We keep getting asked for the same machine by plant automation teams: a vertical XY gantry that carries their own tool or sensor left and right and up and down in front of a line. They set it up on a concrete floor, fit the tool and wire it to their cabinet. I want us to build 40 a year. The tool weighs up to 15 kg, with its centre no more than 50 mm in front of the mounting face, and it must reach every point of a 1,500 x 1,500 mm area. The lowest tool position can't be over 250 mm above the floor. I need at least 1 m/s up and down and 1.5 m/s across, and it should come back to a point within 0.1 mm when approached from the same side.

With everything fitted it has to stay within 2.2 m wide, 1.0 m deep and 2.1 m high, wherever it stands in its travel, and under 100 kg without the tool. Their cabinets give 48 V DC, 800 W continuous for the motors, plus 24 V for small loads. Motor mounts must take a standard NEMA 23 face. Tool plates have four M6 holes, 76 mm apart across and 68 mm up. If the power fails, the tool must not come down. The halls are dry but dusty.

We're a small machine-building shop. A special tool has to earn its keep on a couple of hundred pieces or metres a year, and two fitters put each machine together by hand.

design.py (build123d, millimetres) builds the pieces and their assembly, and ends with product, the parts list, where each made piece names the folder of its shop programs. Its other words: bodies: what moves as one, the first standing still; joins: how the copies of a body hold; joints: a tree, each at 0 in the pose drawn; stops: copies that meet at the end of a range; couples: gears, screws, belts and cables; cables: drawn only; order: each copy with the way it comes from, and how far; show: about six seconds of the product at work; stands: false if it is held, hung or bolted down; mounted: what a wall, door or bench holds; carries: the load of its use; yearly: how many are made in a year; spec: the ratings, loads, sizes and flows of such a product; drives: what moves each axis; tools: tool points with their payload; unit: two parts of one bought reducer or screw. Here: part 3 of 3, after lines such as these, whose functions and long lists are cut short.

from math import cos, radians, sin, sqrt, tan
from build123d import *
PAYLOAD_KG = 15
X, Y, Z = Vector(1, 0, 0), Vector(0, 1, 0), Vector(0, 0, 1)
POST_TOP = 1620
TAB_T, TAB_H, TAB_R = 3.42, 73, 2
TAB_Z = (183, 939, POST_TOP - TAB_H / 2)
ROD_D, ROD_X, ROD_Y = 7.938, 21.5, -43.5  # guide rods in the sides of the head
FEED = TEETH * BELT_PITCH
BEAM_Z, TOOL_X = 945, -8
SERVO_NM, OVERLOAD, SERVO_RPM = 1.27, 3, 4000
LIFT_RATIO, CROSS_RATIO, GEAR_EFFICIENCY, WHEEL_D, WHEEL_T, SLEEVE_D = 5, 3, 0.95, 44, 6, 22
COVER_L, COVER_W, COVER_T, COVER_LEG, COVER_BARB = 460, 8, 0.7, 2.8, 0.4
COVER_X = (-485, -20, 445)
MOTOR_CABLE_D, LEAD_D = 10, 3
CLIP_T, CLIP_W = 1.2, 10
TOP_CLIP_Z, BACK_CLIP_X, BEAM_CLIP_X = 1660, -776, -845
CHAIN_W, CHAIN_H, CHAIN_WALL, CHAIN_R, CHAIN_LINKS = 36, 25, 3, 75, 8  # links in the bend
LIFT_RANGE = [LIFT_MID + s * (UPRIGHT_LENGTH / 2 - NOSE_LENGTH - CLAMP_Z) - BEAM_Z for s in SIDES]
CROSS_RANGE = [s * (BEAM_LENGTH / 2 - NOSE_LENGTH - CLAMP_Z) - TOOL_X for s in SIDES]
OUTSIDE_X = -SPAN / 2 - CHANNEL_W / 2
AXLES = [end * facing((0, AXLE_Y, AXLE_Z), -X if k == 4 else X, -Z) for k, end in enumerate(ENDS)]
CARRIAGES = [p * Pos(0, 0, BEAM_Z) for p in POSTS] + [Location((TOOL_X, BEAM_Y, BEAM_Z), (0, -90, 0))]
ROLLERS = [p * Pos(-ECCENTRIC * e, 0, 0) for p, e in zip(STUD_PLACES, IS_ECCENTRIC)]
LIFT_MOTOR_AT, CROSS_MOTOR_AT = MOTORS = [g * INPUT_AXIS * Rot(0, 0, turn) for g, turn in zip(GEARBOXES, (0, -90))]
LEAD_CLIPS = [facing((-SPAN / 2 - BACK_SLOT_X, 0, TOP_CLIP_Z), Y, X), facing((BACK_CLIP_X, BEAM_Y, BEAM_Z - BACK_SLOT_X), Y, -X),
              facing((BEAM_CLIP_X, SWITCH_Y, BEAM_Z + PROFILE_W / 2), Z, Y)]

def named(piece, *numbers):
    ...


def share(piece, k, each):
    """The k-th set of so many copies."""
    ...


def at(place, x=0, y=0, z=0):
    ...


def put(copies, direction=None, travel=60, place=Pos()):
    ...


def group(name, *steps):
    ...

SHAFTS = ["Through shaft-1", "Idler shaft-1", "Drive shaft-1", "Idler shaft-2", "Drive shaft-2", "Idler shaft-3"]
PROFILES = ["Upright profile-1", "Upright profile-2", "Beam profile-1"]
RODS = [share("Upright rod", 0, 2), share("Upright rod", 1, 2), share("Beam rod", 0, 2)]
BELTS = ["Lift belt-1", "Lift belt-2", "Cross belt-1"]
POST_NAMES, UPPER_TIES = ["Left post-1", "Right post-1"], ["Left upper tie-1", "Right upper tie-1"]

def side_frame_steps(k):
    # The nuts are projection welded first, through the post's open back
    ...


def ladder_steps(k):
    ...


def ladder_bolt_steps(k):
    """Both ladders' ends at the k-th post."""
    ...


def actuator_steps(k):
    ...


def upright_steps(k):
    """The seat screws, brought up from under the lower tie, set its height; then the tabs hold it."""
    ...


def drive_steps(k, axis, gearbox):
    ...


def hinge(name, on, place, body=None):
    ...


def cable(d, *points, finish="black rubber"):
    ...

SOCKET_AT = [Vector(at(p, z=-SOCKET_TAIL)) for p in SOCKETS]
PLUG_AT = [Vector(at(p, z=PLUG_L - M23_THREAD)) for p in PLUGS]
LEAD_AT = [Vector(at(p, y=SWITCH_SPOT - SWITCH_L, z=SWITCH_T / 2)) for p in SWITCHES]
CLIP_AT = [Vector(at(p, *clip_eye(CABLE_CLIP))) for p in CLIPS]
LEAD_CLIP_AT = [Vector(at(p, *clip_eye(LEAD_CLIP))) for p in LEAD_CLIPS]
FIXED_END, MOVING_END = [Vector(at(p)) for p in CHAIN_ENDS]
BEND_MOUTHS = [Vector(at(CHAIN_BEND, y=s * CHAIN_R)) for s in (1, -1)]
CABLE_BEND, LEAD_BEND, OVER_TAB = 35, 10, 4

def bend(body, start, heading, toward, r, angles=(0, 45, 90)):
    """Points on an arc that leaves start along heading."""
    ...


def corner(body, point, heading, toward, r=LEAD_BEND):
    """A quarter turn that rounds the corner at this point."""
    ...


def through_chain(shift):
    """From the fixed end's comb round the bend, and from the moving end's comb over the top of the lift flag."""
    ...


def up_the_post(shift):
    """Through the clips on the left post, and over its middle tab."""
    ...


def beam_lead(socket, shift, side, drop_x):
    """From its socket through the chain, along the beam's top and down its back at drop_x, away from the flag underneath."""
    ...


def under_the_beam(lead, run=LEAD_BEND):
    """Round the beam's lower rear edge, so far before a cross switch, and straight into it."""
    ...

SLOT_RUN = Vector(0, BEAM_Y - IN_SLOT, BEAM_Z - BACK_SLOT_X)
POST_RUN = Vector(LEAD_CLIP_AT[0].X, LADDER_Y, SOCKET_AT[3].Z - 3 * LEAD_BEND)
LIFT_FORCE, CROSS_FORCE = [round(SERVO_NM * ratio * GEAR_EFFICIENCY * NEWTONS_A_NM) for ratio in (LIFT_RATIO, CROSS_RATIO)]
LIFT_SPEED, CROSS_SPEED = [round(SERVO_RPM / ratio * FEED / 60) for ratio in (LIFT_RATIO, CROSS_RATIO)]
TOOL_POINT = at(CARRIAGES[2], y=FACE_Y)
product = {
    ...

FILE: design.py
    # The screws in carriages, belt clamps, couplings and motor mounts go in with medium threadlocker
    "joins": [
        # MIG welds
        *[[a, b, "weld"] for k in (0, 1) for a, b in [
            (POST_NAMES[k], f"Foot-{2 * k + 1}"), (f"Brace-{k + 1}", f"Foot-{2 * k + 2}"), (f"Brace-{k + 1}", POST_NAMES[k]),
            *[(t, end) for t in (f"Lower tie-{k + 1}", UPPER_TIES[k]) for end in (POST_NAMES[k], f"Brace-{k + 1}")],
            *[(strut, rail) for strut in share("Strut", k, 2) + share("End strut", k, 2) for rail in share("Rail", k, 2)],
            *zip(share("Ladder lug", k, 2), share("End strut", k, 2))]],
        *[[nut, POST_NAMES[k % 2], "weld"] for k in range(4) for nut in share("Weld nut", k, 2)],
        # The profile's lips are rolled over the rods
        *[[r, p, "crimp"] for p, pair in zip(PROFILES, RODS) for r in pair],
        *[[f"Bumper-{k + 1}", f"End housing-{k + 1}", "snap"] for k in range(6)],
        *[[c, PROFILES[2], "snap"] for c in share("Slot cover", 0, 3)],
        *[[c, f"End strut-{k + 1}", "snap"] for k in range(4) for c in share("Hole cap", k, 2)],
        *[[f, f"Pulley-{k + 1}", "press"] for k in range(6) for f in share("Pulley flange", k, 2)],
        *[[c, SHAFTS[k], "snap"] for k in range(6) for c in share("Shaft circlip", k, 2)],
        *[[c, f"End housing-{k + 1}", "snap"] for k in range(6) for c in share("Bore circlip", k, 2)],
        *[[c, shaft, "clamp"] for c, pair in [("Shaft coupling-1", (SHAFTS[0], "Cross shaft-1")), ("Shaft coupling-2", (SHAFTS[2], "Cross shaft-1")),
                                              ("Lift coupling-1", [SHAFTS[0]]), ("Lift coupling-2", ["Gearbox output-1"]),
                                              ("Cross coupling-1", [SHAFTS[4]]), ("Cross coupling-2", ["Cross gearbox output-1"])]
          for shaft in pair],
    ],
    "joints": [
        {"name": "lift", "type": "slide", "on": "frame", "moves": "beam", "at": [0, ROD_Y, BEAM_Z], "axis": [0, 0, 1], "range": LIFT_RANGE},
        {"name": "cross", "type": "slide", "on": "beam", "moves": "tool", "at": at(CARRIAGES[2], y=ROD_Y), "axis": [1, 0, 0], "range": CROSS_RANGE},
        hinge("lift shaft", "frame", AXLES[0]), hinge("lift rotor", "frame", LIFT_MOTOR_AT),
        hinge("left idler", "frame", AXLES[1]), hinge("right idler", "frame", AXLES[3]),
        hinge("cross pulley", "beam", AXLES[4]), hinge("cross idler", "beam", AXLES[5]), hinge("cross rotor", "beam", CROSS_MOTOR_AT),
        # The chain's bend hangs in its two runs, and travels half as far as the beam
        {"name": "chain bend", "type": "cord", "on": "frame", "moves": "chain bend", "at": list(SOCKET_AT[4]), "axis": [0, 0, -1], "range": [-v / 2 for v in LIFT_RANGE[::-1]]},
        *[hinge(f"roller {n + 1}", "beam" if n < 8 else "tool", p) for n, p in enumerate(ROLLERS)],
    ],
    "stops": [
        {"joint": "lift", "at": LIFT_RANGE[0], "between": ["Belt clamp-2", "Bumper-1"]}, {"joint": "lift", "at": LIFT_RANGE[1], "between": ["Belt clamp-1", "Bumper-2"]},
        {"joint": "cross", "at": CROSS_RANGE[0], "between": ["Belt clamp-5", "Bumper-5"]}, {"joint": "cross", "at": CROSS_RANGE[1], "between": ["Belt clamp-6", "Bumper-6"]},
    ],
    "couples": [
        {"follows": "lift shaft", "drive": "lift", "ratio": 360 / FEED, "between": ["Pulley-1", "Belt clamp-1"], "belt": BELTS[0]},
        {"follows": "left idler", "drive": "lift shaft", "between": ["Pulley-2", "Pulley-1"], "belt": BELTS[0]},
        {"follows": "right idler", "drive": "lift shaft", "between": ["Pulley-4", "Pulley-3"], "belt": BELTS[1]},
        {"follows": "lift rotor", "drive": "lift shaft", "ratio": LIFT_RATIO, "between": ["Gearbox input-1", "Gearbox output-1"], "unit": True},
        {"follows": "cross pulley", "drive": "cross", "ratio": -360 / FEED, "between": ["Pulley-5", "Belt clamp-5"], "belt": BELTS[2]},
        {"follows": "cross idler", "drive": "cross pulley", "between": ["Pulley-6", "Pulley-5"], "belt": BELTS[2]},
        {"follows": "cross rotor", "drive": "cross pulley", "ratio": CROSS_RATIO, "between": ["Cross gearbox input-1", "Cross gearbox output-1"], "unit": True},
        {"follows": "chain bend", "drive": "lift", "ratio": -0.5, "cable": True},
        *[{"follows": f"roller {n + 1}", "drive": "lift" if n < 8 else "cross", "between": [f"Roller-{n + 1}", RODS[n // 4][(n // 2 + n // 8) % 2]], "friction": True}
          for n in range(len(ROLLERS))],
    ],
    "drives": [
        {"joint": "lift", "by": ["Lift motor-1", "Lift rotor-1"], "rated": LIFT_FORCE, "peak": OVERLOAD * LIFT_FORCE, "speed": LIFT_SPEED, "brake": True},
        {"joint": "cross", "by": ["Cross motor-1", "Cross rotor-1"], "rated": CROSS_FORCE, "peak": OVERLOAD * CROSS_FORCE, "speed": CROSS_SPEED, "brake": True},
    ],
    "tools": [{"on": "Carriage-3", "at": TOOL_POINT, "payload_kg": PAYLOAD_KG}],
    # Supply, from the control cabinet through the sockets on the shelf; there is no mains on the gantry:
    #   48 V DC, 20 A (60 A peak), fused at 25 A: the two servo drives, with a braking resistor. They also watch the motors' heat.
    #   24 V DC, fused at 2 A: two brakes (0.3 A each) and four limit switches (15 mA each). 5 V, 0.3 A, from each drive: its encoder.
    # The drives' stop ramps are set to 10 m/s2 on the lift and 25 m/s2 on the cross axis, for the belts' sake; no move is harder.
    # Stop button and guard switch work a timed safety relay (stop category 1): both drives stop on these ramps and close their brakes, and after 0.25 s
    #   it cuts the 48 V and the brakes' 24 V. If the power fails, the brakes alone stop the lift in about 110 and the cross axis in 170.
    # Each motor, 10 A (30 A for 2 s), has a screened hybrid cable of 10 cores: U, V, W and earth (4 x 1 mm2), the brake (2 x 0.34), and, in a screen
    #   of their own, the encoder's 5 V and 0 V and its twisted data pair (2 x 2 x 0.14). Both screens end on the plugs' shells.
    # Lift motor, brake and encoder: lift drive and its brake output, Motor socket-1, cable 1.
    # Cross motor, brake and encoder: cross drive and its brake output, Motor socket-2, cable 2 (chain cable, for bends of 7.5 diameters).
    # The earth cores bond the beam through the cross motor's screws, and the stand through the sockets' shells on bare metal.
    # Limit switches 1 to 4 (lift low and home, lift high, cross left and home, cross right): drive inputs, Sensor sockets 1 to 4, cables 3 to 6 (3 x 0.14 mm2).
    #   While one is covered, or its lead is broken, the drive brakes on its ramp to 0.4 m/s toward that end, and stops at its position limit, the end of the stroke.
    #   If it runs on even so, the bumpers take 4 J on the lift and 1.5 J on the cross axis, within their 5 of squeeze.
    # The chain has room for a further 10 of width, for the leads of the buyer's tool.
    "cables": [
        cable(MOTOR_CABLE_D, *bend("frame", PLUG_AT[0], X, -Y, CABLE_BEND),
              *bend("frame", Vector(PLUG_AT[0].X + CABLE_BEND, CLIP_AT[0].Y + CABLE_BEND, PLUG_AT[0].Z), -Y, Z, CABLE_BEND),
              ("frame", (OUTSIDE_X - 14, CLIP_AT[0].Y, TAB_Z[0] + TAB_H / 2), Z), *up_the_post(LEAD_D / 2), ("frame", SOCKET_AT[0], Z)),
        cable(MOTOR_CABLE_D, ("frame", SOCKET_AT[1], -Z), *through_chain(0), *corner("beam", PLUG_AT[1] + X * CABLE_BEND, -Z, -X, CABLE_BEND)),
        cable(LEAD_D, ("frame", LEAD_AT[0], Z), *up_the_post(-MOTOR_CABLE_D / 2), ("frame", SOCKET_AT[2], Z)),
        # The high switch's lead goes round to the upright's back, and down inside the post
        cable(LEAD_D, *corner("frame", LEAD_AT[1] - Z * LEAD_BEND, -Z, Y), *corner("frame", (LEAD_AT[1].X, LEAD_CLIP_AT[0].Y, LEAD_AT[1].Z - LEAD_BEND), Y, X),
              *corner("frame", (POST_RUN.X, LEAD_CLIP_AT[0].Y, LEAD_AT[1].Z - LEAD_BEND), X, -Z), ("frame", LEAD_CLIP_AT[0] - Z * CLIP_W / 2, -Z),
              ("frame", (POST_RUN.X, POST_RUN.Y, POST_TOP), -Z), *corner("frame", POST_RUN, -Z, Y), *corner("frame", (POST_RUN.X, SOCKET_AT[3].Y, POST_RUN.Z), Y, -X),
              *corner("frame", (SOCKET_AT[3].X, SOCKET_AT[3].Y, POST_RUN.Z), -X, Z), ("frame", SOCKET_AT[3], Z)),
        cable(LEAD_D, *beam_lead(SOCKET_AT[4], 7, 1, LEAD_CLIP_AT[1].X), *under_the_beam(LEAD_AT[2], LEAD_AT[2].X - LEAD_CLIP_AT[1].X),
              ("beam", LEAD_AT[2], X)),
        # The right switch's lead lies under the covers in the beam's back
        cable(LEAD_D, *beam_lead(SOCKET_AT[5], 10.5, -1, BACK_CLIP_X + 2 * LEAD_BEND), ("beam", LEAD_CLIP_AT[1] + X * 4 * LEAD_BEND, X),
              *[("beam", SLOT_RUN + X * x, X) for x in (COVER_X[0] - COVER_L / 2 - LEAD_BEND, COVER_X[-1] + COVER_L / 2 + LEAD_BEND)], *under_the_beam(LEAD_AT[3])),
        cable(CHAIN_H, ("frame", FIXED_END, -Z), ("chain bend", BEND_MOUTHS[0], -Z), finish="black plastic"),
        cable(CHAIN_H, ("beam", MOVING_END, -Z), ("chain bend", BEND_MOUTHS[1], -Z), finish="black plastic"),
    ],
    "order": [
        side_frame_steps(0), side_frame_steps(1), ladder_steps(0), ladder_steps(1), actuator_steps(0), actuator_steps(1), actuator_steps(2),
        put("@side frame 1"), put(named("Ladder shim", 1, 3), X), put("@ladder 1", X), put("@ladder 2", X), *ladder_bolt_steps(0),
        put(named("Ladder shim", 2, 4), X), put("@side frame 2", X), *ladder_bolt_steps(1),
        put("@actuator 1", -Y, 100), *upright_steps(0),
        put("Shaft coupling-1", X), put("Cross shaft-1", X), put("Shaft coupling-2", X),
        put("@actuator 2", X, 150), *upright_steps(1),
        group("beam", put("@actuator 3"), put(share("Beam adapter", 0, 2), Y), put(share("Beam screw", 0, 4) + share("Beam housing screw", 0, 4), Y, 30),
              put(share("Limit switch", 1, 2), -Z, 30), put(share("Switch screw", 1, 4), -Z, 30), put("Cross flag-1", -Z, 40), put(named("Flag screw", 4, 5), Y, 20),
              put(share("Slot cover", 0, 3), Y, 10),
              *[put(f"{piece}-{n + 1}", Z, 20, LEAD_CLIPS[n]) for n in (1, 2) for piece in ("Lead clip", "Lead clip screw")]),
        put("@beam", -Y, 100), put(share("Adapter screw", 0, 8), -Y, 90), put(share("Shaft coupling screw", 0, 4), Z, 40),
        *drive_steps(0, "Lift", "Gearbox"), *drive_steps(1, "Cross", "Cross gearbox"),
        put(share("Limit switch", 0, 2), -X, 30), put(share("Switch screw", 0, 4), -X, 30), put("Lift flag-1", -X, 40), put(share("Flag screw", 0, 3), Y, 20),
        put(share("Cable clip", 0, 3), -X, 30), put(share("Clip screw", 0, 3), -X, 20), put("Lead clip-1", Y, 20), put("Lead clip screw-1", Y, 20),
        put("Chain anchor-1", -X), put(share("Anchor screw", 0, 2), -X, 20), put([*share("Chain end", 0, 2), "Chain bend-1"], -X),
        put(share("Chain screw", 0, 2), -Y, 20), put(share("Chain screw", 1, 2), Y, 20),
        put("Socket shelf-1", -X), put(share("Shelf screw", 0, 2), -X, 20), put(share("Motor socket", 0, 2) + share("Sensor socket", 0, 4), -Z, 40),
        put(share("Large socket nut", 0, 2), Z, 30), put(share("Small socket nut", 0, 4), Z, 30),
        put(share("Motor plug", 0, 2), X, 20),
    ],
    "show": [
        {"move": {"lift": 740, "cross": -720}, "seconds": 1.2}, {"move": {"cross": 740}, "seconds": 1.3}, {"move": {"lift": -720}, "seconds": 2},
        {"move": {"cross": -720}, "seconds": 1.3}, {"move": {"lift": 0, "cross": 0}, "seconds": 1.2},
    ],
    "carries": [{"on": ["Carriage-3"], "newtons": round(PAYLOAD_KG * 9.81)}],
    "stands": False,
    "mounted": share("Foot", 0, 4),
    "spec": {
        "grams": 83000,
        "volts": 48, "watts": 800,
        "mates": [["Motor bracket-1", "NEMA 23"], ["Motor bracket-2", "NEMA 23"]],
    },
}
